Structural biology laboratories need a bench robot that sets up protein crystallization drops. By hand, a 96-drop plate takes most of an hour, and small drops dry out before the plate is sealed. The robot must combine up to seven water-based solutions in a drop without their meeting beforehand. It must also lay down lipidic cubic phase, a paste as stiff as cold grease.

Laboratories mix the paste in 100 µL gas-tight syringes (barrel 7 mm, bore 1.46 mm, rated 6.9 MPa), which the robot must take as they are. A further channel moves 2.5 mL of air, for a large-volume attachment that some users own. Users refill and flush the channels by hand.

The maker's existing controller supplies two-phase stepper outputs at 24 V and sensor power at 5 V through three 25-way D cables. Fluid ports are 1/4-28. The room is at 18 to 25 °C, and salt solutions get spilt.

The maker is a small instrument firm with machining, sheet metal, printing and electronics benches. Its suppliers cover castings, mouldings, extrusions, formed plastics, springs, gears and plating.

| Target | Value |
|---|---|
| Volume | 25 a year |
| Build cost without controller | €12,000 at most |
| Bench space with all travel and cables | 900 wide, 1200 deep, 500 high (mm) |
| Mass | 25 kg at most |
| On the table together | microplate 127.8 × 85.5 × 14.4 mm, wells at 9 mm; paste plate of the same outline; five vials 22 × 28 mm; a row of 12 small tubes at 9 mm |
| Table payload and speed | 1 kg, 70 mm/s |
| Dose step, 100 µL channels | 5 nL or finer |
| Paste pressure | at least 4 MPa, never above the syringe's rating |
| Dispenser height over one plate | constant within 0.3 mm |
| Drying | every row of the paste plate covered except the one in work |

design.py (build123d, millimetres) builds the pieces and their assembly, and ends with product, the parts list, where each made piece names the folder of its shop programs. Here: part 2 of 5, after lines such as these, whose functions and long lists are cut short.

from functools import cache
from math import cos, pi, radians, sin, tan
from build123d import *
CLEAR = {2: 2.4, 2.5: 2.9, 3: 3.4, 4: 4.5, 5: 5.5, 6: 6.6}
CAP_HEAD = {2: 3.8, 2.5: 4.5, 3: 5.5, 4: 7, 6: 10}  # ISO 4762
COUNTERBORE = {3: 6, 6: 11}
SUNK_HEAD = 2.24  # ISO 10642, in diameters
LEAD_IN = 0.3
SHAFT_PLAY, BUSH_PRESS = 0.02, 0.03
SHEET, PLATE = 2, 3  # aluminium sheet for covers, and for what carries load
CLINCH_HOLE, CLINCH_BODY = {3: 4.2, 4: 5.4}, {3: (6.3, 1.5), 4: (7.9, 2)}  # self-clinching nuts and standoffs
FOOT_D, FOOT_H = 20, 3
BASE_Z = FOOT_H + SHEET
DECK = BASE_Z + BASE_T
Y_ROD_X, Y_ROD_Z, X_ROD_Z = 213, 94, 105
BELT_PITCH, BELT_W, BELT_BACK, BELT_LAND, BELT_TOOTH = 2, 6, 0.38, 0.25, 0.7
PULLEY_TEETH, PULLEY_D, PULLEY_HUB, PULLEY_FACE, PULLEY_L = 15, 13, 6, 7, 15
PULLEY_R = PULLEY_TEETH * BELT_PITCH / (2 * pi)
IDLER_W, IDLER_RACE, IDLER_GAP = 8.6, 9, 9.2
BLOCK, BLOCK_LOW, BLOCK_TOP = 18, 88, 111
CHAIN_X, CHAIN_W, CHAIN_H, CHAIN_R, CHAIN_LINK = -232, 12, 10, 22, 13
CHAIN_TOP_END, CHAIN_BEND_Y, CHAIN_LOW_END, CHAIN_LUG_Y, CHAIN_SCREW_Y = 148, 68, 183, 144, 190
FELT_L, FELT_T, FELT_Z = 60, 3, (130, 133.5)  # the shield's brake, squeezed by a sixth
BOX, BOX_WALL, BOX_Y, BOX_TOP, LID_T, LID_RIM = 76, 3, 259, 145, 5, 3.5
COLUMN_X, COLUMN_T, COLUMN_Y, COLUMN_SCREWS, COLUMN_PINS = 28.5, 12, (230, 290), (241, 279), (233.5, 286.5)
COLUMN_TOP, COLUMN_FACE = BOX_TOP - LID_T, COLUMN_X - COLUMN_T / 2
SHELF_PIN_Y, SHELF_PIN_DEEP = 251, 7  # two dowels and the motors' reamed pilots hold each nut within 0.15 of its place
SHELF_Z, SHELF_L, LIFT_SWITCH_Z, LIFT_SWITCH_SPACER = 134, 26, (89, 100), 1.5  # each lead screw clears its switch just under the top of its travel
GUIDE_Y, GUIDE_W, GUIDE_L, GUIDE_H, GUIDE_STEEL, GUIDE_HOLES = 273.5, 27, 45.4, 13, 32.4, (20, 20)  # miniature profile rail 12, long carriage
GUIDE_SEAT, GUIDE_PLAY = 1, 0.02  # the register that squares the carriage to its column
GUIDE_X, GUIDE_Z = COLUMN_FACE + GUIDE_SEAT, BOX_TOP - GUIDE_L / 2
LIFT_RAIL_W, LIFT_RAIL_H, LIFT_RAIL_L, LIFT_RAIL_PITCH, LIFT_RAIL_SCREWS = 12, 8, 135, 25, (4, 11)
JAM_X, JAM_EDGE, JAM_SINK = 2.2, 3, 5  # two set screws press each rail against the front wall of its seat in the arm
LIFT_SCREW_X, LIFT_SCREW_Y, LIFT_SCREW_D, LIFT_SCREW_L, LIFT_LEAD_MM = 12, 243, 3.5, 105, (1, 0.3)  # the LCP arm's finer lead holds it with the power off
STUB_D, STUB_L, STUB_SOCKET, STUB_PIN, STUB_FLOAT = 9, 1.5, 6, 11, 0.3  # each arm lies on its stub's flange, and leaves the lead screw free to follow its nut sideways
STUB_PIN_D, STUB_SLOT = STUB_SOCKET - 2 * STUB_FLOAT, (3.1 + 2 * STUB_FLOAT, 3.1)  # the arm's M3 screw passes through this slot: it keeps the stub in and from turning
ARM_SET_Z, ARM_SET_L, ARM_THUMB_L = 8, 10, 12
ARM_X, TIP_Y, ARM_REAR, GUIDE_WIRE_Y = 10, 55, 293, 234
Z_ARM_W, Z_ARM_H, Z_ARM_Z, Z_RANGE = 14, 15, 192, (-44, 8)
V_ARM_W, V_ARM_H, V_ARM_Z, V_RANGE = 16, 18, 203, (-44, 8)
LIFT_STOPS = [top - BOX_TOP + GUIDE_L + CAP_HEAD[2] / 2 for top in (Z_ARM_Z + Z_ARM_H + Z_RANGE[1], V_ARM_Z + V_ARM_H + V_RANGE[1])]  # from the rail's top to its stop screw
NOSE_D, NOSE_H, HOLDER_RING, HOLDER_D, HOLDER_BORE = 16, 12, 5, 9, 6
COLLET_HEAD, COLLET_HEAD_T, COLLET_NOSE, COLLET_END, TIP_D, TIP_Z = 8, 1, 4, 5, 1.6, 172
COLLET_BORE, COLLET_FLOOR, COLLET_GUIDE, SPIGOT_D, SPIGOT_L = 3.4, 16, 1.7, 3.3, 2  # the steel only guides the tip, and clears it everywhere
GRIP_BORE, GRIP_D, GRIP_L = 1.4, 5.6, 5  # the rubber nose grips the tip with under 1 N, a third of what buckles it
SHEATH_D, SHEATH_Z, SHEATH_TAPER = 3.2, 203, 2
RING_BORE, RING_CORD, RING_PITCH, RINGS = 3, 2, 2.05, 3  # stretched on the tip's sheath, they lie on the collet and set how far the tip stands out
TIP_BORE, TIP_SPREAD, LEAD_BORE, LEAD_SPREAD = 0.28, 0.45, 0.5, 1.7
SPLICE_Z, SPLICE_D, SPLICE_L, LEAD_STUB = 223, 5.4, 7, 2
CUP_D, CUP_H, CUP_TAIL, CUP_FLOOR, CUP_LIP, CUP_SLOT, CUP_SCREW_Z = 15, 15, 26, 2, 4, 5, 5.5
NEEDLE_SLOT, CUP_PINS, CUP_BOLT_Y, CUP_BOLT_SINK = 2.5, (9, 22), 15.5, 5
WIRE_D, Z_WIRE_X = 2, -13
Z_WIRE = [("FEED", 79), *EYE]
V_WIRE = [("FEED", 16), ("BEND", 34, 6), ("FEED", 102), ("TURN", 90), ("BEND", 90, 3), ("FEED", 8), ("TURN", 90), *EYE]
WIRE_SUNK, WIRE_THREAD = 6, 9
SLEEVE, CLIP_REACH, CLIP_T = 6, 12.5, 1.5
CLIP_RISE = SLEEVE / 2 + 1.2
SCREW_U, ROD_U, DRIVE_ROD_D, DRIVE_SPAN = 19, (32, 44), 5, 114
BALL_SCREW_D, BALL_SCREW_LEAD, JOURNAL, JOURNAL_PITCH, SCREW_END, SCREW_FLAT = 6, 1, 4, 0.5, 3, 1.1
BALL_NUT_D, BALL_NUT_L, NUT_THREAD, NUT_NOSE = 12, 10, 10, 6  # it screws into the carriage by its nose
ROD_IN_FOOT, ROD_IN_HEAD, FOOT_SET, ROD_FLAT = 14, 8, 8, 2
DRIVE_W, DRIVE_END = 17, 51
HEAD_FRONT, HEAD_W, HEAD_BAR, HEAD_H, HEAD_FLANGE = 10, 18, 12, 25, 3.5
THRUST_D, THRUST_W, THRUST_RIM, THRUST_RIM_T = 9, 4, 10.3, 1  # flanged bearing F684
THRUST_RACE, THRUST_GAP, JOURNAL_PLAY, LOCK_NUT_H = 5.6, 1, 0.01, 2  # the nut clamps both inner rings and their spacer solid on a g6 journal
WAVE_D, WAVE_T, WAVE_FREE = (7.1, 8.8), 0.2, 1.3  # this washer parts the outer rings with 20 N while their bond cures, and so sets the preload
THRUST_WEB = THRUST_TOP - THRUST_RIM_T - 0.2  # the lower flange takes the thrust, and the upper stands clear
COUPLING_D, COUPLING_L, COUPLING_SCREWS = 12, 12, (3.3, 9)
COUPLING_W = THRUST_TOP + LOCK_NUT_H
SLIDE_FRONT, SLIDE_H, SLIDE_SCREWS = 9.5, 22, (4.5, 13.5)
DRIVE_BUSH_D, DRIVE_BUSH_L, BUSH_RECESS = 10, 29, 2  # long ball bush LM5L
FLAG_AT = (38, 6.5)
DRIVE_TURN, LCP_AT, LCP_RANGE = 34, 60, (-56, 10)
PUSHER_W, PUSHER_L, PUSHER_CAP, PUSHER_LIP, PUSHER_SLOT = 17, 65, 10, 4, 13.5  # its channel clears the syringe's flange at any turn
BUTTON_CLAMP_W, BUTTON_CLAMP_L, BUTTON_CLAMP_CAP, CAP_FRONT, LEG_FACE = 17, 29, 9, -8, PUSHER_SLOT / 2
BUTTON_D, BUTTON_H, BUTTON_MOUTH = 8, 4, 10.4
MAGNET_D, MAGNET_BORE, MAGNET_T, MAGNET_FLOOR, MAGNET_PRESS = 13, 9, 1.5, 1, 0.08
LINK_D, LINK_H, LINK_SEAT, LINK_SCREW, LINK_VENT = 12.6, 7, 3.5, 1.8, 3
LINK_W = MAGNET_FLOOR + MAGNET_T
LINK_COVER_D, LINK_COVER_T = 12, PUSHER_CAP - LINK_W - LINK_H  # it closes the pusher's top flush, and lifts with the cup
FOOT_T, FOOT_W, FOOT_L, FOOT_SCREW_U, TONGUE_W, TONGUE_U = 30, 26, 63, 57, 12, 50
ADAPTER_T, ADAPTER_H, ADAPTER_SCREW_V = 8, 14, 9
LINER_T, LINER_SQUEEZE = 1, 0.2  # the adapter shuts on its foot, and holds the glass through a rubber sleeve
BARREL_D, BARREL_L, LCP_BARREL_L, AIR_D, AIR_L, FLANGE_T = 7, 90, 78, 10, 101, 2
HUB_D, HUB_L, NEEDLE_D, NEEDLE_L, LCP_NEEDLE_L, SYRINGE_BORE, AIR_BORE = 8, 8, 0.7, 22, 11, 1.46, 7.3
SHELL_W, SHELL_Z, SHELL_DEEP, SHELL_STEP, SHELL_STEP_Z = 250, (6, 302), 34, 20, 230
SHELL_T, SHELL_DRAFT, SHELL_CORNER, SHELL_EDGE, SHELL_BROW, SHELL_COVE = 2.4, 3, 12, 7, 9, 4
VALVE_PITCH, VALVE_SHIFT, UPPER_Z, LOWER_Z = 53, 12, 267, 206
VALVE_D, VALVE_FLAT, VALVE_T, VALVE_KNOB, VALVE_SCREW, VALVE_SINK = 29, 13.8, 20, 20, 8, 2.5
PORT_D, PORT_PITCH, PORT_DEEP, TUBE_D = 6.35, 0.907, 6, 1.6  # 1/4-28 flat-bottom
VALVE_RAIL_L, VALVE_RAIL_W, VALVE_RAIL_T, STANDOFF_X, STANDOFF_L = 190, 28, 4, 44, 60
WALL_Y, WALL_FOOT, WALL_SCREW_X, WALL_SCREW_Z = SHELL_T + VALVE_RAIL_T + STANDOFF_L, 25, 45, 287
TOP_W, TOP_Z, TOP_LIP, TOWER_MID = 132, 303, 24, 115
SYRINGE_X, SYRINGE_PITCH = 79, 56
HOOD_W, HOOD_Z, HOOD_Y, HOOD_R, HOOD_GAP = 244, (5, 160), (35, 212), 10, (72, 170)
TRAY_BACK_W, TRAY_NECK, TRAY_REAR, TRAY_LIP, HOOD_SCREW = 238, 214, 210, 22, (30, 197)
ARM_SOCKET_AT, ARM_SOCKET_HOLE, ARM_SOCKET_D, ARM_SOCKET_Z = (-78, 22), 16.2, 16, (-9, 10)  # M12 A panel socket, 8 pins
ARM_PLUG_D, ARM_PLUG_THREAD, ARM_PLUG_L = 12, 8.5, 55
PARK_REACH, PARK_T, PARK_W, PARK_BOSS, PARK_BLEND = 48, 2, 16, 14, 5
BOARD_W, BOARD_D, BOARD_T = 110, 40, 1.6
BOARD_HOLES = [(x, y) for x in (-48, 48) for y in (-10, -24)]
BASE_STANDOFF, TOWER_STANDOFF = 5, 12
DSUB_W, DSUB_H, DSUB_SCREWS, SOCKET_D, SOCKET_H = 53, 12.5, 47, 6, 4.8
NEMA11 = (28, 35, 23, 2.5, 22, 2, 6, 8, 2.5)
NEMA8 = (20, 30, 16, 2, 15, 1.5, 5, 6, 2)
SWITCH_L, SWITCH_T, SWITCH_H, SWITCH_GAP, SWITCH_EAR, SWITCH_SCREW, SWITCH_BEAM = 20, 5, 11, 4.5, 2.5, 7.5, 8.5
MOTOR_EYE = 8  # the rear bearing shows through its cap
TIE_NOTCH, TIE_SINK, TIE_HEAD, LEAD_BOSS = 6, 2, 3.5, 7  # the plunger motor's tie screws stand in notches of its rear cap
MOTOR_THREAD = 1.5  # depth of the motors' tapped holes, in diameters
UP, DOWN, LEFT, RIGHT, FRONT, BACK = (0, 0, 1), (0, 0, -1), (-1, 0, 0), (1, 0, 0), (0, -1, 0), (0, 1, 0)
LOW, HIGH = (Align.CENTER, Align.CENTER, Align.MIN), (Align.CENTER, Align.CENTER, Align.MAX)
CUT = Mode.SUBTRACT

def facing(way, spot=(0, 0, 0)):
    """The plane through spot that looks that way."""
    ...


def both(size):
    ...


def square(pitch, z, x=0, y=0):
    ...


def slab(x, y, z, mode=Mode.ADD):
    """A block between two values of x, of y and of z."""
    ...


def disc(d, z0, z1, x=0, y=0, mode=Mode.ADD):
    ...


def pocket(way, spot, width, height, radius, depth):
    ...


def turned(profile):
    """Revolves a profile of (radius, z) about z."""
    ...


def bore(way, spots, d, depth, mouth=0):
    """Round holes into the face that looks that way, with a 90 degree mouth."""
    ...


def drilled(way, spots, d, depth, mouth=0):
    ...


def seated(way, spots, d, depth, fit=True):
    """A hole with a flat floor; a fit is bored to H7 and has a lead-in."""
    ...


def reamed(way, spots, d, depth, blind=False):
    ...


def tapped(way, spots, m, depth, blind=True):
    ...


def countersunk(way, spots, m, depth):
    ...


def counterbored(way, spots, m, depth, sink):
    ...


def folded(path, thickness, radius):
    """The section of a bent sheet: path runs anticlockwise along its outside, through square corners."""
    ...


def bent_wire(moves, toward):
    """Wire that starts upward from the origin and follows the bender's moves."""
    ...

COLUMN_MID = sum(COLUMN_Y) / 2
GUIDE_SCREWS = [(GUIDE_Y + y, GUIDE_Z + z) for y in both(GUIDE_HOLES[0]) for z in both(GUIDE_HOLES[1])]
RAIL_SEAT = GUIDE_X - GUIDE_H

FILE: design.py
def make_lift_column():
    side, floor, top = COLUMN_T / 2, COLUMN_T / 2 - GUIDE_SEAT, COLUMN_TOP - DECK
    with BuildPart() as column:
        slab((-side, side), both(COLUMN_Y[1] - COLUMN_Y[0]), (0, top))
        slab((-side, side), (COLUMN_Y[0] - COLUMN_MID, LIFT_SCREW_Y + SHELF_L / 2 + 1 - COLUMN_MID), (SHELF_Z - DECK, top), CUT)
        for way in (RIGHT, LEFT):  # it serves on either side
            pocket(way, (side * way[0], GUIDE_Y - COLUMN_MID, BOX_TOP - DECK), GUIDE_W + GUIDE_PLAY, 2 * (GUIDE_L + 7), 6.5, GUIDE_SEAT)
            seated(way, [(floor * way[0], y - COLUMN_MID, z - DECK) for y, z in GUIDE_SCREWS], COUNTERBORE[3], 3, fit=False)
        drilled(RIGHT, [(floor, y - COLUMN_MID, z - DECK) for y, z in GUIDE_SCREWS], CLEAR[3], 2 * floor)
        for way, z in zip((RIGHT, LEFT), LIFT_SWITCH_Z):
            tapped(way, [(side * way[0], LIFT_SCREW_Y + y - COLUMN_MID, z - DECK) for y in (-SWITCH_SCREW, SWITCH_SCREW)], 2, 4.2)
        tapped(DOWN, [(0, y - COLUMN_MID, 0) for y in COLUMN_SCREWS], 6, 15)
        reamed(DOWN, [(0, y - COLUMN_MID, 0) for y in COLUMN_PINS], 3, 5.5, blind=True)
        tapped(UP, [(0, GUIDE_Y - COLUMN_MID, top), (0, LIFT_SCREW_Y - COLUMN_MID, SHELF_Z - DECK)], 3, 7)
        reamed(UP, [(0, SHELF_PIN_Y - COLUMN_MID, SHELF_Z - DECK)], 3, SHELF_PIN_DEEP, blind=True)
    return column.part


def make_motor_shelf():
    with BuildPart() as shelf:
        with BuildSketch():
            RectangleRounded(2 * COLUMN_X + COLUMN_T - 1, SHELF_L, 2)
            for side in (-1, 1):
                with Locations(*square(NEMA8[2], 0, side * LIFT_SCREW_X)):
                    Circle(CLEAR[2] / 2, mode=CUT)
                with Locations((side * COLUMN_X, 0)):
                    Circle(CLEAR[3] / 2, mode=CUT)
        extrude(amount=PLATE)
        reamed(DOWN, [(x, 0, 0) for x in (-LIFT_SCREW_X, LIFT_SCREW_X)], NEMA8[4], PLATE)  # NEMA 8 pilot
        reamed(DOWN, [(x, SHELF_PIN_Y - LIFT_SCREW_Y, 0) for x in (-COLUMN_X, COLUMN_X)], 3, PLATE)
    return shelf.part


def make_lift_tube():
    with BuildPart() as tube:
        with BuildSketch():
            Rectangle(BOX, BOX)
            Rectangle(BOX - 2 * BOX_WALL, BOX - 2 * BOX_WALL, mode=CUT)
        extrude(amount=BOX_TOP - LID_RIM - DECK)
    return tube.part


def make_lift_lid():
    with BuildPart() as lid:
        slab(both(BOX), both(BOX), (-LID_RIM, 0))
        with BuildSketch():
            RectangleRounded(BOX - 2 * BOX_WALL - 0.4, BOX - 2 * BOX_WALL - 0.4, 3)
        extrude(amount=-LID_T)
        for side in (-1, 1):
            pocket(UP, (side * (GUIDE_X - GUIDE_H / 2), GUIDE_Y - BOX_Y, 0), GUIDE_H + 1, GUIDE_W + 2, 2.2, LID_T)
        countersunk(UP, [(x, GUIDE_Y - BOX_Y, 0) for x in (-COLUMN_X, COLUMN_X)], 3, LID_T)
        reamed(UP, [(x, LIFT_SCREW_Y - BOX_Y, 0) for x in (-LIFT_SCREW_X, LIFT_SCREW_X)], 6, LID_T)
    return lid.part


def arm_root(side, width, height, wire_x, cross_screw):
    """Seat for the rail with its jam screws, and holes for the lead screw's stub, the guide wire and the tube clip."""
    face, seat, rail_y, screw_y = side * width / 2, side * (RAIL_SEAT - ARM_X), GUIDE_Y - TIP_Y, LIFT_SCREW_Y - TIP_Y
    way, screw_x = (side, 0, 0), side * (LIFT_SCREW_X - ARM_X)
    slab((seat, face), (rail_y - LIFT_RAIL_W / 2, rail_y + LIFT_RAIL_W / 2 + 0.1), (0, height), CUT)
    tapped(way, [(seat, rail_y, height - z) for z in LIFT_RAIL_SCREWS], 3, abs(seat + face), blind=False)
    jams = [Vector(seat + side * JAM_X, ARM_REAR - TIP_Y, z) for z in (JAM_EDGE, height - JAM_EDGE)]
    drilled(BACK, jams, CLEAR[3], JAM_SINK)
    tapped(BACK, [jam - (0, JAM_SINK, 0) for jam in jams], 3, ARM_REAR - JAM_SINK - GUIDE_Y - LIFT_RAIL_W / 2, blind=False)
    drilled(DOWN, [(screw_x, screw_y, 0)], STUB_SOCKET, STUB_PIN + 0.5, STUB_SOCKET + 2 * LEAD_IN)
    tapped(way, [(face, screw_y, ARM_SET_Z)], 3, cross_screw + 1)
    tapped(UP, [(wire_x, GUIDE_WIRE_Y - TIP_Y, height)], WIRE_D, WIRE_SUNK + 1)
    tapped(BACK, [(0, ARM_REAR - TIP_Y, height / 2)], 3, 8)


def make_tip_arm():
    with BuildPart() as arm:
        with BuildSketch() as plan:
            Circle(NOSE_D / 2)
            Rectangle(Z_ARM_W, ARM_REAR - TIP_Y, align=(Align.CENTER, Align.MIN))
            fillet([v for v in plan.vertices() if 0 < v.Y < NOSE_D and abs(v.X) > 1], 8.5)
        extrude(amount=Z_ARM_H)
        slab(both(NOSE_D), (-NOSE_D / 2, NOSE_D / 2 + 0.5), (NOSE_H, Z_ARM_H), CUT)
        slab(both(NOSE_D), (-NOSE_D / 2, 0.4 - NOSE_D / 2), (0, NOSE_H), CUT)
        arm_root(-1, Z_ARM_W, Z_ARM_H, Z_WIRE_X + ARM_X, ARM_SET_L)
        reamed(UP, [(0, 0, NOSE_H)], HOLDER_D, NOSE_H)
        tapped(FRONT, [(0, 0.4 - NOSE_D / 2, NOSE_H / 2)], 3, (NOSE_D - HOLDER_D) / 2, blind=False)
    return arm.part


def drive_spot(u, v, z):
    """From the plunger drive's own axes to those of its arm."""
    return tuple(Vector(u, v, z).rotate(Axis.Z, 90 - DRIVE_TURN))


DRIVE_SIDE = drive_spot(0, -1, 0)


def make_lcp_arm():
    with BuildPart() as arm:
        with BuildSketch() as plan:
            with Locations(Rot(0, 0, 90 - DRIVE_TURN)):
                with Locations((-4, 0)):
                    Rectangle(ROD_U[1] + 4, DRIVE_W, align=(Align.MIN, Align.CENTER))
                with Locations((ROD_U[1], 0)):
                    Circle(DRIVE_W / 2)
            with Locations((0, 2)):
                Rectangle(V_ARM_W, ARM_REAR - TIP_Y - 2, align=(Align.CENTER, Align.MIN))
            fillet([v for v in plan.vertices() if 15 < v.Y < 35 and abs(v.X - V_ARM_W / 2) < 0.1], 3.5)
            with Locations(Rot(0, 0, 90 - DRIVE_TURN)):
                with Locations((-5, 0)):
                    SlotCenterToCenter(10, HUB_D + 0.2, mode=CUT)  # the syringe's cradle
        extrude(amount=V_ARM_H)
        arm_root(1, V_ARM_W, V_ARM_H, 0, ARM_THUMB_L)
        foot_holes(lambda u, w: drive_spot(u, 0, V_ARM_H + w))
        tapped(DRIVE_SIDE, [drive_spot(u, -DRIVE_W / 2, V_ARM_H - FOOT_SET) for u in ROD_U], 3, (DRIVE_W - DRIVE_ROD_D) / 2 + 0.6, blind=False)
        reamed(DOWN, [(0, y, 0) for y in CUP_PINS], 2, 6.5, blind=True)
        tapped(DOWN, [(0, CUP_BOLT_Y, 0)], 3, 7.5)
    return arm.part


def stub_profile():
    pin = STUB_PIN_D / 2
    return [(0, -STUB_L), (STUB_D / 2 - 0.3, -STUB_L), (STUB_D / 2, 0.3 - STUB_L), (STUB_D / 2, 0), (pin, 0), (pin, STUB_PIN - 0.4), (pin - 0.4, STUB_PIN), (0, STUB_PIN)]


def make_screw_stub():
    with BuildPart() as stub:
        turned(stub_profile())
        tapped(DOWN, [(0, 0, -STUB_L)], 2.5, 5.5)
        pocket(RIGHT, (STUB_PIN_D / 2, 0, ARM_SET_Z), *STUB_SLOT, 1.5, STUB_PIN_D)
    return stub.part


def holder_profile():
    shank, rim = (HOLDER_D - SHAFT_PLAY) / 2, NOSE_D / 2
    return [(0, -NOSE_H), (shank - 0.4, -NOSE_H), (shank, 0.4 - NOSE_H), (shank, 0), (rim, 0), (rim, HOLDER_RING - 0.3), (rim - 0.3, HOLDER_RING), (0, HOLDER_RING)]


def make_tip_holder():
    with BuildPart() as holder:
        turned(holder_profile())
        reamed(DOWN, [(0, 0, -NOSE_H)], HOLDER_BORE, NOSE_H + HOLDER_RING)
    return holder.part


COLLET_L = NOSE_H + HOLDER_RING + COLLET_NOSE


def collet_profile():
    body, head, spigot, end = (HOLDER_BORE - 0.06) / 2, COLLET_HEAD / 2, SPIGOT_D / 2, -COLLET_L - SPIGOT_L
    return [(0, end), (spigot - 0.3, end), (spigot, end + 0.3), (spigot, -COLLET_L), (COLLET_END / 2, -COLLET_L), (body, COLLET_NOSE - COLLET_L), (body, 0), (head, 0),
            (head, COLLET_HEAD_T), (0, COLLET_HEAD_T)]


def make_tip_collet():
    """The tip drops through it, and the cone at the end of the wide bore leads it into the guide."""
    with BuildPart() as collet:
        turned(collet_profile())
        drilled(UP, [(0, 0, COLLET_HEAD_T)], COLLET_BORE, COLLET_HEAD_T + COLLET_FLOOR, COLLET_BORE + 1)
        drilled(DOWN, [(0, 0, -COLLET_L - SPIGOT_L)], COLLET_GUIDE, COLLET_L + SPIGOT_L - COLLET_FLOOR)
        with Locations((0, 0, -COLLET_FLOOR)):
            Cone(COLLET_GUIDE / 2, COLLET_BORE / 2, (COLLET_BORE - COLLET_GUIDE) / 2 * tan(radians(31)), align=HIGH, mode=CUT)
    return collet.part


def make_nose_cup():
    """The hub stands behind a low lip; with the pusher at the top, a full syringe is lifted over it and comes out to the front."""
    with BuildPart() as cup:
        with BuildSketch():
            Circle(CUP_D / 2)
            Rectangle(CUP_D, CUP_TAIL, align=(Align.CENTER, Align.MIN))
        extrude(amount=CUP_H)
        for width, floor in ((HUB_D + 0.2, CUP_FLOOR + CUP_LIP), (CUP_SLOT, CUP_FLOOR + 1), (NEEDLE_SLOT, 0)):
            with BuildSketch(Plane.XY.offset(floor)):
                with Locations(drive_spot(-CUP_D / 2, 0, 0)):
                    SlotCenterToCenter(CUP_D, width, rotation=90 - DRIVE_TURN)
            extrude(amount=CUP_H, mode=CUT)
        disc(HUB_D + 0.1, CUP_FLOOR, CUP_H, mode=CUT)
        reamed(UP, [(0, y, CUP_H) for y in CUP_PINS], 2, 6, blind=True)
        counterbored(DOWN, [(0, CUP_BOLT_Y, 0)], 3, CUP_H, CUP_BOLT_SINK)
        tapped(DRIVE_SIDE, [drive_spot(0, -CUP_D / 2, CUP_SCREW_Z)], 3, CUP_D / 2 - 2, blind=False)
    return cup.part


def make_tube_guide():
    return bent_wire(Z_WIRE, LEFT)


def make_cable_guide():
    return bent_wire(V_WIRE, FRONT)


# ================================================================ Syringe drive
def make_drive_head():
    side, flange = NEMA11[0], HEAD_H - HEAD_FLANGE
    with BuildPart() as head:
        with BuildSketch():
            with Locations(((HEAD_FRONT + DRIVE_END) / 2, 0)):
                RectangleRounded(DRIVE_END - HEAD_FRONT, HEAD_W, 2)
        extrude(amount=HEAD_BAR)
        slab((HEAD_FRONT + 2, SCREW_U + side / 2), both(HEAD_W), (HEAD_BAR, flange))
        with BuildSketch():
            with Locations((HEAD_FRONT + 5, 0)):
                RectangleRounded(10, HEAD_W, 2)
        extrude(amount=flange)
        with BuildSketch(Plane.XY.offset(flange)):
            with Locations((SCREW_U, 0)):
                Rectangle(side, side)
        extrude(amount=HEAD_FLANGE)
        seated(UP, [(SCREW_U, 0, HEAD_H)], NEMA11[4] + 0.1, 2.2)  # NEMA 11 pilot
        seated(UP, [(SCREW_U, 0, HEAD_H)], COUPLING_D + 2, HEAD_H - THRUST_WEB, fit=False)
        reamed(DOWN, [(SCREW_U, 0, 0)], THRUST_D, THRUST_WEB)
        drilled(UP, square(NEMA11[2], HEAD_H, SCREW_U), CLEAR[2.5], HEAD_FLANGE)
        reamed(DOWN, [(u, 0, 0) for u in ROD_U], DRIVE_ROD_D, ROD_IN_HEAD, blind=True)
        tapped(DOWN, [(FLAG_AT[0] + u, FLAG_AT[1], 0) for u in (-SWITCH_SCREW, SWITCH_SCREW)], 2, 5)
        drilled(LEFT, [(HEAD_FRONT, 0, COUPLING_W + w) for w in COUPLING_SCREWS], 3.5, 3)  # for the key to the coupling
    return head.part


def make_drive_carriage():
    with BuildPart() as carriage:
        slab((SLIDE_FRONT, DRIVE_END), both(DRIVE_W), (0, SLIDE_H))
        tapped(UP, [(SCREW_U, 0, SLIDE_H)], NUT_THREAD, NUT_NOSE + 1.5)
        drilled(UP, [(SCREW_U, 0, SLIDE_H)], BALL_SCREW_D + 1, SLIDE_H)
        reamed(UP, [(u, 0, SLIDE_H) for u in ROD_U], DRIVE_BUSH_D, SLIDE_H)
        reamed(UP, [(*FLAG_AT, SLIDE_H)], 2, 6, blind=True)
        tapped(LEFT, [(SLIDE_FRONT, 0, w) for w in SLIDE_SCREWS], 3, SCREW_U - SLIDE_FRONT - 2, blind=False)
        tapped(FRONT, [(SCREW_U, -DRIVE_W / 2, SLIDE_H - NUT_NOSE / 2)], 3, (DRIVE_W - NUT_THREAD) / 2 + 0.8, blind=False)  # locks the nut's thread
    return carriage.part


def foot_holes(spot):
    """For the rods, with room for the ends of their bushes, and for the bush at the ball screw's far end."""
    bore(UP, [spot(u, 0) for u in ROD_U], DRIVE_BUSH_D + 0.5, BUSH_RECESS)
    reamed(UP, [spot(u, -BUSH_RECESS) for u in ROD_U], DRIVE_ROD_D, ROD_IN_FOOT - BUSH_RECESS, blind=True)
    seated(UP, [spot(SCREW_U, 0)], 2 * JOURNAL, 7)


def lined(barrel):
    """The seat for a barrel in its rubber sleeve."""
    return barrel + 2 * (LINER_T - LINER_SQUEEZE)


def foot_for(barrel):
    with BuildPart() as foot:
        with BuildSketch() as plan:
            Polygon((0, -FOOT_W / 2), (12, -FOOT_W / 2), (20, -DRIVE_W / 2), (FOOT_L, -DRIVE_W / 2), (FOOT_L, DRIVE_W / 2), (20, DRIVE_W / 2), (12, FOOT_W / 2), (0, FOOT_W / 2), align=None)
            fillet([v for v in plan.vertices() if 1 < v.X < FOOT_L], 8)
        extrude(amount=-FOOT_T)
        with BuildSketch(Plane.XY.offset(-FOOT_T)):  # keys into the tower's top
            with Locations(((SYRINGE_X - TOP_W / 2 + TONGUE_U) / 2, 0)):
                SlotOverall(TONGUE_U - SYRINGE_X + TOP_W / 2, TONGUE_W)
        extrude(amount=-PLATE)
        disc(lined(barrel), -FOOT_T, 0, mode=CUT)
        foot_holes(lambda u, w: (u, 0, w))
        tapped(FRONT, [(u, -DRIVE_W / 2, -FOOT_SET) for u in ROD_U], 3, (DRIVE_W - DRIVE_ROD_D) / 2 + 0.6, blind=False)
        tapped(DOWN, [(FOOT_SCREW_U, 0, -FOOT_T)], 4, 9)
        tapped(LEFT, [(0, v, ADAPTER_H / 2 - FOOT_T) for v in (-ADAPTER_SCREW_V, ADAPTER_SCREW_V)], 3, 8)
    return foot.part


def make_drive_foot():
    return foot_for(BARREL_D)


def make_air_drive_foot():
    return foot_for(AIR_D)


def adapter_for(barrel):
    with BuildPart() as cap:
        slab((-ADAPTER_T, 0), both(FOOT_W), (0, ADAPTER_H))
        disc(lined(barrel), 0, ADAPTER_H, mode=CUT)
        counterbored(LEFT, [(-ADAPTER_T, v, ADAPTER_H / 2) for v in (-ADAPTER_SCREW_V, ADAPTER_SCREW_V)], 3, ADAPTER_T, 3)
    return cap.part


def make_barrel_adapter():
    return adapter_for(BARREL_D)


def make_air_barrel_adapter():
    return adapter_for(AIR_D)


def button_holes(cap, top, seat):
    """Two screws to the carriage, the bore for the magnet and the cup, the cone that finds the plunger's button, and a hole for the key to its grub screw."""
    countersunk(LEFT, [(LEG_FACE, 0, w) for w in SLIDE_SCREWS], 3, SLIDE_FRONT - LEG_FACE)
    seated(UP, [(0, 0, top)], seat, top - cap - MAGNET_FLOOR)
    drilled(DOWN, [(0, 0, cap)], MAGNET_BORE, MAGNET_FLOOR, BUTTON_MOUTH)
    drilled(LEFT, [(CAP_FRONT, 0, cap + LINK_W + LINK_SCREW)], CLEAR[2], -CAP_FRONT - seat / 2 + 0.5)


def link_profile():
    r = LINK_D / 2
    return [(0, 0), (r - LEAD_IN, 0), (r, LEAD_IN), (r, LINK_H - LEAD_IN), (r - LEAD_IN, LINK_H), (0, LINK_H)]


def make_button_cup():
    """Of magnetic stainless steel; the button is pushed out through its top."""
    with BuildPart() as cup:
        turned(link_profile())
        drilled(DOWN, [(0, 0, 0)], LINK_VENT, LINK_H)
        seated(DOWN, [(0, 0, 0)], BUTTON_D + 0.1, LINK_SEAT)
        tapped(LEFT, [(-LINK_D / 2, 0, LINK_SCREW)], 2, (LINK_D - BUTTON_D) / 2 + 0.2, blind=False)
    return cup.part


def make_button_clamp():
    cap = BUTTON_CLAMP_L - BUTTON_CLAMP_CAP
    with BuildPart() as clamp:
        slab((LEG_FACE, SLIDE_FRONT), both(BUTTON_CLAMP_W), (0, cap))
        slab((CAP_FRONT, SLIDE_FRONT), both(BUTTON_CLAMP_W), (cap, BUTTON_CLAMP_L))
        button_holes(cap, BUTTON_CLAMP_L, MAGNET_D)
    return clamp.part


def make_pusher():
    cap = PUSHER_L - PUSHER_CAP
    with BuildPart() as pusher:
        slab((-PUSHER_LIP, SLIDE_FRONT), both(PUSHER_W), (0, cap))
        with BuildSketch(Plane.XY.offset(cap)) as plan:
            with Locations((CAP_FRONT, 0)):
                Rectangle(SLIDE_FRONT - CAP_FRONT, PUSHER_W, align=(Align.MIN, Align.CENTER))
            fillet(plan.vertices().group_by(Axis.X)[0], 7)
        extrude(amount=PUSHER_CAP)
        pocket(LEFT, (-PUSHER_LIP, 0, 0), PUSHER_SLOT, 2 * cap, 2.2, PUSHER_LIP + LEG_FACE)
        button_holes(cap, PUSHER_L, MAGNET_D - SHAFT_PLAY - MAGNET_PRESS)  # glue does not hold on acetal
    return pusher.part


# ================================================================ Towers
VALVE_XS = [VALVE_PITCH * (k - 1.5) for k in range(4)]
VALVE_SCREWS = [(-VALVE_SCREW, VALVE_SCREW), (VALVE_SCREW, -VALVE_SCREW)]
ROWS = [(-VALVE_SHIFT, SHELL_STEP, UPPER_Z), (VALVE_SHIFT, 0, LOWER_Z)]
STATIONS = [(-1, 1), (-1, -1), (1, -1), (1, 1)]  # side and depth of the channels' drives


def shell_body(inset, below=0):
    """The stepped front, lying on its rim with y upward; inset gives its inside."""
    slope, height = tan(radians(SHELL_DRAFT)), SHELL_Z[1] - SHELL_Z[0]
    low, high, step = SHELL_DEEP - SHELL_STEP - inset, SHELL_DEEP - inset, SHELL_STEP_Z - inset
    with BuildPart() as body:
        with BuildSketch(Plane.XY.offset(-below)):
            with Locations((0, sum(SHELL_Z) / 2)):
                RectangleRounded(SHELL_W - 2 * (inset - below * slope), height - 2 * (inset - below * slope), SHELL_CORNER - inset + below * slope)
        extrude(amount=high + below + 2, taper=SHELL_DRAFT)
        with BuildSketch(Plane.YZ) as side:
            Polygon((0, high), (step - SHELL_STEP * slope, high), (step, low), (SHELL_Z[1] + 9, low), (SHELL_Z[1] + 9, high + 9), (0, high + 9), align=None)
            corners = side.vertices().sort_by(Axis.X)[2:4]
            fillet(corners[0], SHELL_BROW - inset)
            fillet(side.vertices().sort_by_distance((step, low, 0))[0], SHELL_COVE + inset)
        extrude(amount=SHELL_W, both=True, mode=CUT)
        front = [e for e in body.edges() if min(v.Z for v in e.vertices()) > low - 0.01 and not (e.length > SHELL_W / 2 and SHELL_STEP_Z - 20 < e.center().Y < SHELL_STEP_Z + 20 and abs(e.center().X) < 1)]
        fillet(front, SHELL_EDGE - inset)
    return body.part


def shell(lower_valves):
    with BuildPart() as front:
        add(shell_body(0))
        add(shell_body(SHELL_T, 1), mode=CUT)
        for (shift, back, z), count in zip(ROWS, (4, lower_valves)):
            drilled(UP, [(shift + x + a, z + b, SHELL_DEEP - back) for x in VALVE_XS[:count] for a, b in VALVE_SCREWS], 3, SHELL_T + 1)
    return front.part


def make_left_shell():
    return shell(4)


def make_right_shell():
    return shell(3)


def make_valve_rail():
    with BuildPart() as rail:
        with BuildSketch():
            RectangleRounded(VALVE_RAIL_L, VALVE_RAIL_W, 3)
        extrude(amount=-VALVE_RAIL_T)
        tapped(UP, [(x + a, b, 0) for x in VALVE_XS for a, b in VALVE_SCREWS], 2.5, VALVE_RAIL_T, blind=False)
        countersunk(UP, [(x, 0, 0) for x in (-STANDOFF_X, STANDOFF_X)], 4, VALVE_RAIL_T)
    return rail.part


WALL_PATH = [(0, TOP_Z - PLATE - 4 - BASE_Z), (0, 0), (WALL_FOOT, 0)]
WALL_FOOT_SCREW = WALL_FOOT - 8
STANDOFFS = [(shift + x, back, z) for shift, back, z in ROWS for x in (-STANDOFF_X, STANDOFF_X)]


def make_tower_wall():
    with BuildPart() as wall:
        extrude(Plane.YZ * folded(WALL_PATH, PLATE, PLATE), amount=TOP_W / 2, both=True)
        bore(FRONT, [(x, 0, z - BASE_Z) for x, _, z in STANDOFFS], CLEAR[4], PLATE)
        bore(FRONT, [(x, 0, WALL_SCREW_Z - BASE_Z) for x in (-WALL_SCREW_X, WALL_SCREW_X)], CLINCH_HOLE[4], PLATE)
        bore(DOWN, [(x, WALL_FOOT_SCREW, 0) for x in (-WALL_SCREW_X, WALL_SCREW_X)], CLINCH_HOLE[4], PLATE)
        pocket(FRONT, (0, 0, 40), 80, 44, 8, PLATE)  # for the motors' leads
        pocket(FRONT, (0, 0, 125), 80, 70, 8, PLATE)
    return wall.part


TOP_HALF = TOWER_MID - WALL_Y + PLATE
TOP_PATH = [(TOP_HALF, -TOP_LIP), (TOP_HALF, 0), (-TOP_HALF, 0), (-TOP_HALF, -TOP_LIP)]


def make_tower_top():
    with BuildPart() as top:
        extrude(Plane.YZ * folded(TOP_PATH, PLATE, PLATE), amount=TOP_W / 2, both=True)
        with BuildSketch():
            with Locations(*[(side * SYRINGE_X, depth * SYRINGE_PITCH / 2) for side, depth in STATIONS]):
                SlotOverall(2 * TONGUE_U + 0.4, TONGUE_W + 0.3)
        extrude(amount=-PLATE, mode=CUT)
        bore(UP, [(side * (SYRINGE_X - FOOT_SCREW_U), depth * SYRINGE_PITCH / 2, 0) for side, depth in STATIONS], CLEAR[4], PLATE)
        bore(FRONT, [(x, -TOP_HALF, WALL_SCREW_Z - TOP_Z) for x in (-WALL_SCREW_X, WALL_SCREW_X)], CLEAR[4], 2 * TOP_HALF)
    return top.part


TRAY_TOP = HOOD_Z[1] - SHEET - FOOT_H
TRAY_PATH = [(HOOD_Y[0], 0), (TRAY_REAR, 0), (TRAY_REAR, TRAY_TOP), (TRAY_REAR - TRAY_LIP, TRAY_TOP)]
TRAY_SCREWS = [(x, y) for y in (WALL_Y + WALL_FOOT_SCREW, 2 * TOWER_MID - WALL_Y - WALL_FOOT_SCREW) for x in (-WALL_SCREW_X, WALL_SCREW_X)]
TOWER_BOARD_Y = TRAY_REAR - SHEET - 1


def make_tower_tray():
    """Both towers have the same tray; the right one has the socket for the arm's cable, the left a blind grommet in its place."""
    with BuildPart() as tray:
        extrude(Plane.YZ * folded(TRAY_PATH, SHEET, SHEET), amount=HOOD_W / 2, both=True)
        for side in (-1, 1):  # the rear cover stands on the floor's edges, and passes the back
            slab((side * TRAY_BACK_W / 2, side * HOOD_W / 2), (TRAY_REAR - 8, TRAY_REAR), (0, TRAY_TOP), CUT)
            slab((side * TRAY_NECK / 2, side * HOOD_W / 2), (TRAY_REAR - TRAY_LIP, TRAY_REAR), (TRAY_TOP - HOOD_R - 2, TRAY_TOP), CUT)
        bore(DOWN, [(x, y, 0) for x, y in TRAY_SCREWS], CLEAR[4], SHEET)
        bore(DOWN, [(x, TOWER_BOARD_Y + y, 0) for x, y in BOARD_HOLES], CLINCH_HOLE[3], SHEET)
        bore(UP, [(x, TOWER_BOARD_Y + y, TRAY_TOP) for x, y in BOARD_HOLES[::2]], 7, SHEET)  # for the driver to the board's rear screws
        pocket(BACK, (0, TRAY_REAR, TOWER_STANDOFF + BOARD_T + DSUB_H / 2), DSUB_W + 2, DSUB_H + 1.5, 1.5, SHEET)  # 25-way D plug
        bore(BACK, [(ARM_SOCKET_AT[0], TRAY_REAR, ARM_SOCKET_AT[1] - FOOT_H)], ARM_SOCKET_HOLE, SHEET)
        for k in range(-4, 5):  # vents
            pocket(BACK, (16 * k, TRAY_REAR, 100), 5, 50, 2.4, SHEET)
        bore(UP, [(x, HOOD_SCREW[1], TRAY_TOP) for x in (-HOOD_SCREW[0], HOOD_SCREW[0])], CLINCH_HOLE[3], SHEET)
    return tray.part


HOOD_PATH = [(HOOD_W / 2, HOOD_Z[0] - HOOD_Z[1]), (HOOD_W / 2, 0), (-HOOD_W / 2, 0), (-HOOD_W / 2, HOOD_Z[0] - HOOD_Z[1])]


def make_rear_cover():
    with BuildPart() as cover:
        extrude(Plane.XZ.offset(-HOOD_Y[1]) * folded(HOOD_PATH, SHEET, HOOD_R), amount=HOOD_Y[1] - HOOD_Y[0], dir=FRONT)
        pocket(UP, (0, 0, 0), 2 * HOOD_GAP[0], 2 * HOOD_GAP[1], 6, SHEET)
        bore(UP, [(x, HOOD_SCREW[1], 0) for x in (-HOOD_SCREW[0], HOOD_SCREW[0])], CLEAR[3], SHEET)
    return cover.part


def make_tip_park():
    with BuildPart() as park:
        with BuildSketch():
            Circle(VALVE_D / 2 - 0.5)
            Rectangle(PARK_REACH, PARK_W, align=(Align.MAX, Align.CENTER))
            with Locations(*VALVE_SCREWS):
                Circle(1.6, mode=CUT)
        extrude(amount=PARK_T)
        with BuildSketch(Plane.XZ):
            with Locations((-PARK_REACH, PARK_BOSS / 2)):
                RectangleRounded(PARK_BOSS, PARK_BOSS, 5)
                with Locations((PARK_BOSS / 4, -PARK_BOSS / 4)):
                    Rectangle(PARK_BOSS / 2, PARK_BOSS / 2)
                Circle(HOLDER_BORE / 2 + 0.3, mode=CUT)
            with Locations((PARK_BOSS / 2 - PARK_REACH, PARK_T)):  # the blend into the strip
                Rectangle(PARK_BLEND, PARK_BLEND, align=Align.MIN)
                with Locations((PARK_BLEND, PARK_BLEND)):
                    Circle(PARK_BLEND, mode=CUT)
        extrude(amount=PARK_W / 2, both=True)
    return park.part


def board():
    with BuildPart() as bare:
        with BuildSketch():
            with Locations((0, -BOARD_D / 2)):
                Rectangle(BOARD_W, BOARD_D)
            with Locations(*BOARD_HOLES, *[(x, -9.1) for x in both(DSUB_SCREWS)]):
                Circle(1.6, mode=CUT)
        extrude(amount=BOARD_T)
    return bare.part


def make_stage_board():
    return board()


def make_tower_board():
    return board()

# ================================================================ Bought parts
def hexagon(across, z0, z1, mode=Mode.ADD):
    with BuildSketch(Plane.XY.offset(z0)) as section:
        RegularPolygon(across / 2, 6, major_radius=False)
    extrude(section.sketch, amount=z1 - z0, mode=mode)


def shank(m, length, top=0):
    return [(0, -length), (0.39 * m, -length), (m / 2, 0.11 * m - length), (m / 2, top)]


@cache
def make_cap_screw(m, length):  # ISO 4762
    with BuildPart() as screw:
        turned([*shank(m, length), (CAP_HEAD[m] / 2, 0), (CAP_HEAD[m] / 2, 0.9 * m), (CAP_HEAD[m] / 2 - 0.1 * m, m), (0, m)])
        hexagon(0.8 * m, 0.45 * m, m, CUT)
    return screw.part


@cache
def make_button_screw(m, length):  # ISO 7380
    with BuildPart() as screw:
        with BuildSketch(Plane.XZ):
            with BuildLine():
                Polyline((0.39 * m, 0.55 * m), (0, 0.55 * m), *shank(m, length), (0.95 * m, 0), (0.95 * m, 0.08 * m))
                ThreePointArc((0.95 * m, 0.08 * m), (0.72 * m, 0.38 * m), (0.39 * m, 0.55 * m))
            make_face()
        revolve(axis=Axis.Z)
        hexagon(0.62 * m, 0.15 * m, m, CUT)
    return screw.part


@cache
def make_sunk_screw(m, length):  # ISO 10642
    with BuildPart() as screw:
        turned([*shank(m, length, (1 - SUNK_HEAD) * m / 2), (SUNK_HEAD * m / 2, 0), (0, 0)])
        hexagon(0.62 * m, -0.44 * m, 0, CUT)
    return screw.part


@cache
def make_set_screw(m, length):  # ISO 4026
    with BuildPart() as screw:
        turned([*shank(m, length), (0, 0)])
        hexagon(m / 2, -0.4 * m, 0, CUT)
    return screw.part


@cache
def make_thumb_screw(d, collar, head, length):
    with BuildPart() as screw:
        with BuildSketch(Plane.XY.offset(collar)):
            Circle(d / 2)
            with PolarLocations(d / 2 + 0.2, 16):
                Circle(0.55, mode=CUT)
        extrude(amount=head)
        turned([*shank(3, length), (3, 0), (3, collar + 1), (0, collar + 1)])
    return screw.part


@cache
def make_nut(m, across, height):  # ISO 4032, or a hexagon standoff
    with BuildPart() as nut:
        hexagon(across, 0, height)
        disc(m, 0, height, mode=CUT)
    return nut.part


def make_lock_nut():  # ISO 4035
    with BuildPart() as nut:
        turned([(JOURNAL / 2, 0), (3.45, 0), (4.1, 0.5), (4.1, LOCK_NUT_H - 0.5), (3.45, LOCK_NUT_H), (JOURNAL / 2, LOCK_NUT_H)])
        hexagon(7, 0, LOCK_NUT_H, Mode.INTERSECT)
    return nut.part


@cache
def make_clinch_nut(m):
    with BuildPart() as nut:
        disc(CLINCH_BODY[m][0], 0, CLINCH_BODY[m][1])
        disc(CLINCH_HOLE[m], -0.9, 0)
        disc(m, -0.9, CLINCH_BODY[m][1], mode=CUT)
    return nut.part


@cache
def make_pin(d, length):  # ISO 2338, or a ground shaft
    with BuildPart() as pin:
        disc(d, 0, length)
        chamfer(pin.edges().filter_by(GeomType.CIRCLE), min(0.1 * d, 0.5))
    return pin.part


@cache
def make_sleeve(inside, outside, length, flange=0, flange_t=0):
    """A bush, spacer, standoff or bearing ring; a flange lies above z = length."""
    with BuildPart() as sleeve:
        disc(outside, 0, length)
        if flange:
            disc(flange, length, length + flange_t)
        disc(inside, 0, length + flange_t, mode=CUT)
    return sleeve.part


@cache
def make_ball_bush(shaft, outside, length):
    a, b, lip = shaft / 2 + 0.01, outside / 2, 0.4 * outside
    with BuildPart() as bush:
        turned([(a, 0.5), (lip, 0.5), (lip, 0), (b - 0.3, 0), (b, 0.3), (b, length - 0.3), (b - 0.3, length), (lip, length), (lip, length - 0.5), (a, length - 0.5)])
    return bush.part


def make_outer_ring(bore_d, inner_d, outside, width):
    a, b, shield = inner_d / 2 + 0.05, outside / 2, (outside - inner_d + bore_d) / 2
    with BuildPart() as ring:
        turned([(a, 0.3), (shield, 0.3), (shield, 0), (b, 0), (b, width), (shield, width), (shield, width - 0.3), (a, width - 0.3)])
    return ring.part


def make_thrust_ring():
    """The outer ring, with its flange on z = 0."""
    with BuildPart() as ring:
        disc(THRUST_RIM, 0, THRUST_RIM_T)
        disc(THRUST_D - 0.5, 0, THRUST_RIM_T, mode=CUT)
        add(make_outer_ring(JOURNAL, THRUST_RACE, THRUST_D - SHAFT_PLAY, THRUST_W))
    return ring.part


def make_shield_felt():
    with BuildPart() as felt:
        slab((0, FELT_T), both(FELT_L), (0, FELT_Z[1] - FELT_Z[0]))
    return felt.part


def make_rubber_foot():
    with BuildPart() as foot:
        Cone(0.42 * FOOT_D, FOOT_D / 2, FOOT_H, align=HIGH)
    return foot.part


def make_rubber_ring():
    with BuildPart() as ring:
        Torus((RING_BORE + RING_CORD) / 2, RING_CORD / 2)
    return ring.part


def make_collet_nose():
    """A length of tube as it sits, swollen over the collet's spigot; its top lies on z = 0."""
    seat, bore_r, outside = SPIGOT_D / 2 - 0.05, GRIP_BORE / 2, GRIP_D / 2
    with BuildPart() as nose:
        with BuildSketch(Plane.XZ):
            with BuildLine():
                Polyline((outside - 0.3, 0), (seat, 0), (seat, -SPIGOT_L), (bore_r, -SPIGOT_L - 1), (bore_r, -GRIP_L), (outside - 0.7, -GRIP_L))
                ThreePointArc((outside - 0.7, -GRIP_L), (outside, -SPIGOT_L), (outside - 0.3, 0))
            make_face()
        revolve(axis=Axis.Z)
    return nose.part


def make_cup_cover():
    with BuildPart() as cover:
        disc(LINK_COVER_D, 0, LINK_COVER_T)
    return cover.part


def make_wave_washer():
    """At its free height, with three waves."""
    rise, angles = (WAVE_FREE - WAVE_T) / 2, [radians(angle) for angle in range(0, 360, 10)]
    rims = [Edge.make_spline([(d / 2 * cos(a), d / 2 * sin(a), rise + rise * cos(3 * a)) for a in angles], periodic=True) for d in WAVE_D]
    with BuildPart() as washer:
        extrude(Face.make_surface_from_curves(*rims), amount=WAVE_T, dir=UP)
    return washer.part


def make_grommet():
    neck = ARM_SOCKET_HOLE / 2
    with BuildPart() as grommet:
        turned([(0, 1), (neck - 2, 1), (neck - 2, -SHEET - 2), (neck + 2, -SHEET - 2), (neck + 2, -SHEET), (neck, -SHEET), (neck, 0), (neck + 2, 0), (neck + 2, 2), (0, 2)])
    return grommet.part


def make_arm_socket():
    """Its flange lies on the back of the panel, at z = 0; the contacts are left out"""
    r, (tail, face) = ARM_SOCKET_D / 2, ARM_SOCKET_Z
    with BuildPart() as socket:
        turned([(0, tail), (r, tail), (r, -3), (10, -3), (10, 0), (r, 0), (r, face - 0.4), (r - 0.4, face), (ARM_PLUG_D / 2, face), (ARM_PLUG_D / 2, 1), (4.2, 1), (4.2, face - 0.5), (0, face - 0.5)])
    return socket.part


def make_arm_plug():
    """The end of its threaded ring lies on z = 0."""
    r = ARM_PLUG_D / 2
    with BuildPart() as plug:
        turned([(4.35, 0), (r - 0.4, 0), (r, 0.4), (r, ARM_PLUG_THREAD), (10, ARM_PLUG_THREAD), (10, 14), (9.5, 14), (9.5, ARM_PLUG_L - 10), (8.7, ARM_PLUG_L - 10), (8.7, ARM_PLUG_L),
                (3.25, ARM_PLUG_L), (3.25, ARM_PLUG_L - 12), (0, ARM_PLUG_L - 12), (0, 9), (4.35, 9)])
    return plug.part


def motor_length(size, top, low):
    """A length of a motor's body."""
    with BuildSketch(Plane.XY.offset(low)) as section:
        Rectangle(size[0], size[0])
        chamfer(section.vertices(), size[8])
    extrude(section.sketch, amount=top - low)


@cache
def make_motor_caps(size, shaft):
    side, length, pitch, screw, pilot, pilot_h, front, rear, _ = size
    with BuildPart() as caps:
        motor_length(size, 0, -front)
        motor_length(size, rear - length, -length)
        disc(pilot, 0, pilot_h)
        bore(UP, [(0, 0, pilot_h)], shaft + 0.2, length + pilot_h if size == NEMA8 else pilot_h + front)
        bore(UP, square(pitch, 0), screw, MOTOR_THREAD * screw)
        if size == NEMA11:
            bore(DOWN, square(pitch, -length), TIE_NOTCH, TIE_SINK)
            for x, y, z in square(pitch, -length):
                disc(TIE_HEAD, z + 0.3, z + TIE_SINK, x, y)
            bore(DOWN, square(pitch, -length), TIE_HEAD / 2, 1.2)
        else:
            bore(DOWN, square(pitch, -length), (side - pitch) / 2, 1.2)
        if size != NEMA8:
            bore(DOWN, [(0, 0, -length)], MOTOR_EYE, rear)
        if size == NEMA11:  # the box that takes the leads
            with BuildSketch(Plane.XZ):
                with Locations((side / 2 + 7, -length / 2 - 1)):
                    RectangleRounded(14, length - 4, 3)
            extrude(amount=side / 2 - 3, both=True)
            slab((side / 2 - 1, side / 2 + 4), both(side - 6), (1 - length, rear - length))
            with Locations(facing(RIGHT, (side / 2 + 14, side / 4, rear - length)).location):  # the head of its cover's screw
                Cylinder(LEAD_BOSS / 2, 2, align=LOW)
    return caps.part


@cache
def make_motor_stator(size, rotor):
    with BuildPart() as stator:
        motor_length(size, -size[6], size[7] - size[1])
        disc(rotor + 0.4, 0, -size[1], mode=CUT)
    return stator.part


@cache
def make_motor_rotor(size, rotor, reach, screw=0):
    """With a shaft of 5 that has a flat, or with a nut for a lead screw."""
    with BuildPart() as part:
        disc(rotor, -size[6] - 0.2, size[7] - size[1] + 0.2)
        if screw:
            disc(screw, 0, -size[1], mode=CUT)
        else:
            disc(5, -size[6] - 1, reach)
            disc(MOTOR_EYE - 0.2, 0.5 - size[1], size[7] - size[1] + 1)
            slab((-3, -2), both(5), (size[5] + 0.5, reach), CUT)
    return part.part


def make_lift_screw():
    with BuildPart() as screw:
        disc(LIFT_SCREW_D, -LIFT_SCREW_L, 0)
        disc(2.5, 0, 4.5)
    return screw.part


def pulley_teeth(z0, z1):
    with BuildSketch(Plane.XY.offset(z0)) as section:
        Circle(PULLEY_R - BELT_LAND)
        with PolarLocations(PULLEY_R - BELT_LAND - 0.15, PULLEY_TEETH):
            Circle(0.6, mode=CUT)
    extrude(section.sketch, amount=z1 - z0)


def make_pulley():
    with BuildPart() as pulley:
        disc(PULLEY_D, 0, PULLEY_HUB + 1)
        pulley_teeth(PULLEY_HUB + 1, PULLEY_L - 1)
        disc(PULLEY_D, PULLEY_L - 1, PULLEY_L)
        disc(5, 0, PULLEY_L, mode=CUT)
        bore(LEFT, [(-PULLEY_D / 2, 0, PULLEY_HUB / 2)], 3, PULLEY_D / 2)
    return pulley.part


def make_idler_wheel():
    with BuildPart() as wheel:
        pulley_teeth(*both(PULLEY_FACE))
        for side in (-1, 1):
            disc(PULLEY_D, side * PULLEY_FACE / 2, side * IDLER_W / 2)
        disc(4.4, *both(IDLER_W), mode=CUT)
    return wheel.part


def make_belt(span, clamp):
    """Round two pulleys, at the origin and at x = span. Its two ends meet at x = clamp; it is drawn closed, with teeth on its straight runs only"""
    land, tip = PULLEY_R - BELT_LAND, PULLEY_R - BELT_LAND - BELT_TOOTH
    phase = (clamp - BELT_PITCH / 2) % BELT_PITCH
    run = [(phase + x + a, r) for x in range(4, int(span) - 5, BELT_PITCH) for a, r in ((-0.65, land), (-0.3, tip), (0.3, tip), (0.65, land))]
    with BuildPart() as belt:
        with BuildSketch():
            with Locations((span / 2, 0)):
                SlotCenterToCenter(span, 2 * (PULLEY_R + BELT_BACK))
            with BuildLine():
                for side in (-1, 1):
                    Polyline((0, side * land), *[(x, side * r) for x, r in run], (span, side * land))
                ThreePointArc((0, land), (-land, 0), (0, -land))
                ThreePointArc((span, land), (span + land, 0), (span, -land))
            make_face(mode=CUT)
        extrude(amount=BELT_W / 2, both=True)
    return belt.part


def make_cable_chain():
    """Open links in a loop, with a foot for the base and a lug for the frame."""
    low, top = CHAIN_H / 2, CHAIN_H / 2 + 2 * CHAIN_R
    with BuildLine(Plane.YZ) as track:
        Line((CHAIN_LOW_END, low), (CHAIN_BEND_Y, low))
        ThreePointArc((CHAIN_BEND_Y, low), (CHAIN_BEND_Y - CHAIN_R, low + CHAIN_R), (CHAIN_BEND_Y, top))
        Line((CHAIN_BEND_Y, top), (CHAIN_TOP_END, top))
    count = round(track.wire().length / CHAIN_LINK)
    pins = [track.wire() @ (k / count) for k in range(count + 1)]
    step = (pins[1] - pins[0]).length
    links = []
    for narrow in (0, 1):  # outer and inner links in turn
        out, high = CHAIN_W / 2 - 0.9 * narrow, CHAIN_H - 0.6 * narrow
        with BuildPart() as link:
            slab(both(step + 4), both(high), both(2 * out))
            chamfer(link.edges().filter_by(Axis.Z), 2.8)
            slab(both(step + 4), both(CHAIN_H - 3), both(2 * out - 2.4), CUT)
            for end in (-1, 1):
                slab((2 * end, step * end), both(CHAIN_H), both(2 * out - 2.4), CUT)
        links.append(link.part)
    with BuildPart() as chain:
        add([Plane((a + b) / 2, x_dir=b - a, z_dir=RIGHT).location * links[k % 2] for k, (a, b) in enumerate(zip(pins, pins[1:]))])
        slab(both(CHAIN_W - 1), (CHAIN_LOW_END - 2, CHAIN_SCREW_Y + 5), (0, 1.5))
        bore(UP, [(0, CHAIN_SCREW_Y, 1.5)], CLEAR[3], 1.5)
        lug = -Y_ROD_X - BLOCK / 2 - CHAIN_X
        slab((CHAIN_W / 2 - 1, lug), (CHAIN_LUG_Y - 5, CHAIN_TOP_END + 1), (top - 4, top + 4))
        bore(LEFT, [(-CHAIN_W / 2, CHAIN_LUG_Y, top)], 6, CHAIN_W / 2 + lug - 2)
        bore(RIGHT, [(lug, CHAIN_LUG_Y, top)], CLEAR[3], 2)
    return chain.part


def make_home_switch():
    with BuildPart() as switch:
        slab(both(SWITCH_L), both(SWITCH_T), (0, SWITCH_EAR))
        slab(both(SWITCH_L / 2), both(SWITCH_T), (0, SWITCH_H))
        slab(both(SWITCH_GAP), both(SWITCH_T), (SWITCH_EAR, SWITCH_H), CUT)
        bore(UP, [(x, 0, SWITCH_EAR) for x in (-SWITCH_SCREW, SWITCH_SCREW)], 2.2, SWITCH_EAR)
    return switch.part


def rail_section(grow, z0, z1, mode):
    """The lift rail, its seat on x = 0 and its back toward +x."""
    w, waist = LIFT_RAIL_W / 2 + grow, LIFT_RAIL_W / 2 - 1 + grow
    side = [(0, w), (4.4, w), (5.2, waist), (6.2, waist), (7, w), (LIFT_RAIL_H + grow, w)]
    with BuildSketch(Plane.XY.offset(z0)) as section:
        Polygon(*[(x, -y) for x, y in side], *side[::-1], align=None)
    extrude(section.sketch, amount=z1 - z0, mode=mode)


def make_lift_rail():
    with BuildPart() as rail:
        rail_section(0, -LIFT_RAIL_L, 0, Mode.ADD)
        holes = [(LIFT_RAIL_H, 0, -z) for z in (LIFT_RAIL_SCREWS[0], *range(LIFT_RAIL_SCREWS[1], LIFT_RAIL_L, LIFT_RAIL_PITCH))]  # the first is drilled to order
        bore(RIGHT, holes, 6, 4.5)
        bore(RIGHT, holes, 3.5, LIFT_RAIL_H)
        bore(RIGHT, [(LIFT_RAIL_H, 0, -z) for z in LIFT_STOPS], 2, 5)  # tapped to order, one for each arm's stop screw
    return rail.part


def make_guide_block():
    with BuildPart() as block:
        slab((3, GUIDE_H), both(GUIDE_W), both(GUIDE_STEEL))
        rail_section(0.03, *both(GUIDE_L), CUT)
        bore(RIGHT, [(GUIDE_H, y - GUIDE_Y, z - GUIDE_Z) for y, z in GUIDE_SCREWS], 3, 3.5)
    return block.part


def make_guide_seal():
    with BuildPart() as seal:
        slab((3.2, GUIDE_H - 0.2), both(GUIDE_W - 0.4), (0, (GUIDE_L - GUIDE_STEEL) / 2))
        rail_section(0.1, 0, GUIDE_L, CUT)
    return seal.part


def make_tube_clip():
    with BuildPart() as clip:
        with BuildSketch():
            with Locations((-4, 0)):
                Rectangle(CLIP_REACH + 4, CLIP_T, align=Align.MIN)
            with Locations((CLIP_REACH, CLIP_RISE)):
                Circle(CLIP_RISE)
                Circle(SLEEVE / 2, mode=CUT)
        extrude(amount=5, both=True)
        bore(FRONT, [(0, 0, 0)], CLEAR[3], CLIP_T)
    return clip.part


TIP_BORES = [Vector(1, 0).rotate(Axis.Z, 60 * k) for k in range(6)] + [Vector()]


def make_tip():
    """Seven leads, fused and drawn down to one tube; its rings are rolled 6 up the sheath to set it lower, for the bottom of a vial."""
    sheath, plain, top = SHEATH_Z - TIP_Z, SPLICE_Z - TIP_Z, SPLICE_Z + SPLICE_L - TIP_Z
    with BuildPart() as tip:
        turned([(0, 0), (TIP_D / 2, 0), (TIP_D / 2, sheath - SHEATH_TAPER), (SHEATH_D / 2, sheath), (SHEATH_D / 2, plain), (SPLICE_D / 2, top), (0, top)])
        for place in TIP_BORES:
            disc(TUBE_D, top, top + LEAD_STUB, place.X * LEAD_SPREAD, place.Y * LEAD_SPREAD)
            for z, spread, d in ((0, TIP_SPREAD, TIP_BORE), (plain, TIP_SPREAD, TIP_BORE), (top, LEAD_SPREAD, LEAD_BORE), (top + LEAD_STUB, LEAD_SPREAD, LEAD_BORE)):
                with BuildSketch(Plane.XY.offset(z)):
                    with Locations(place * spread):
                        Circle(d / 2)
            loft(ruled=True, mode=CUT)
    return tip.part
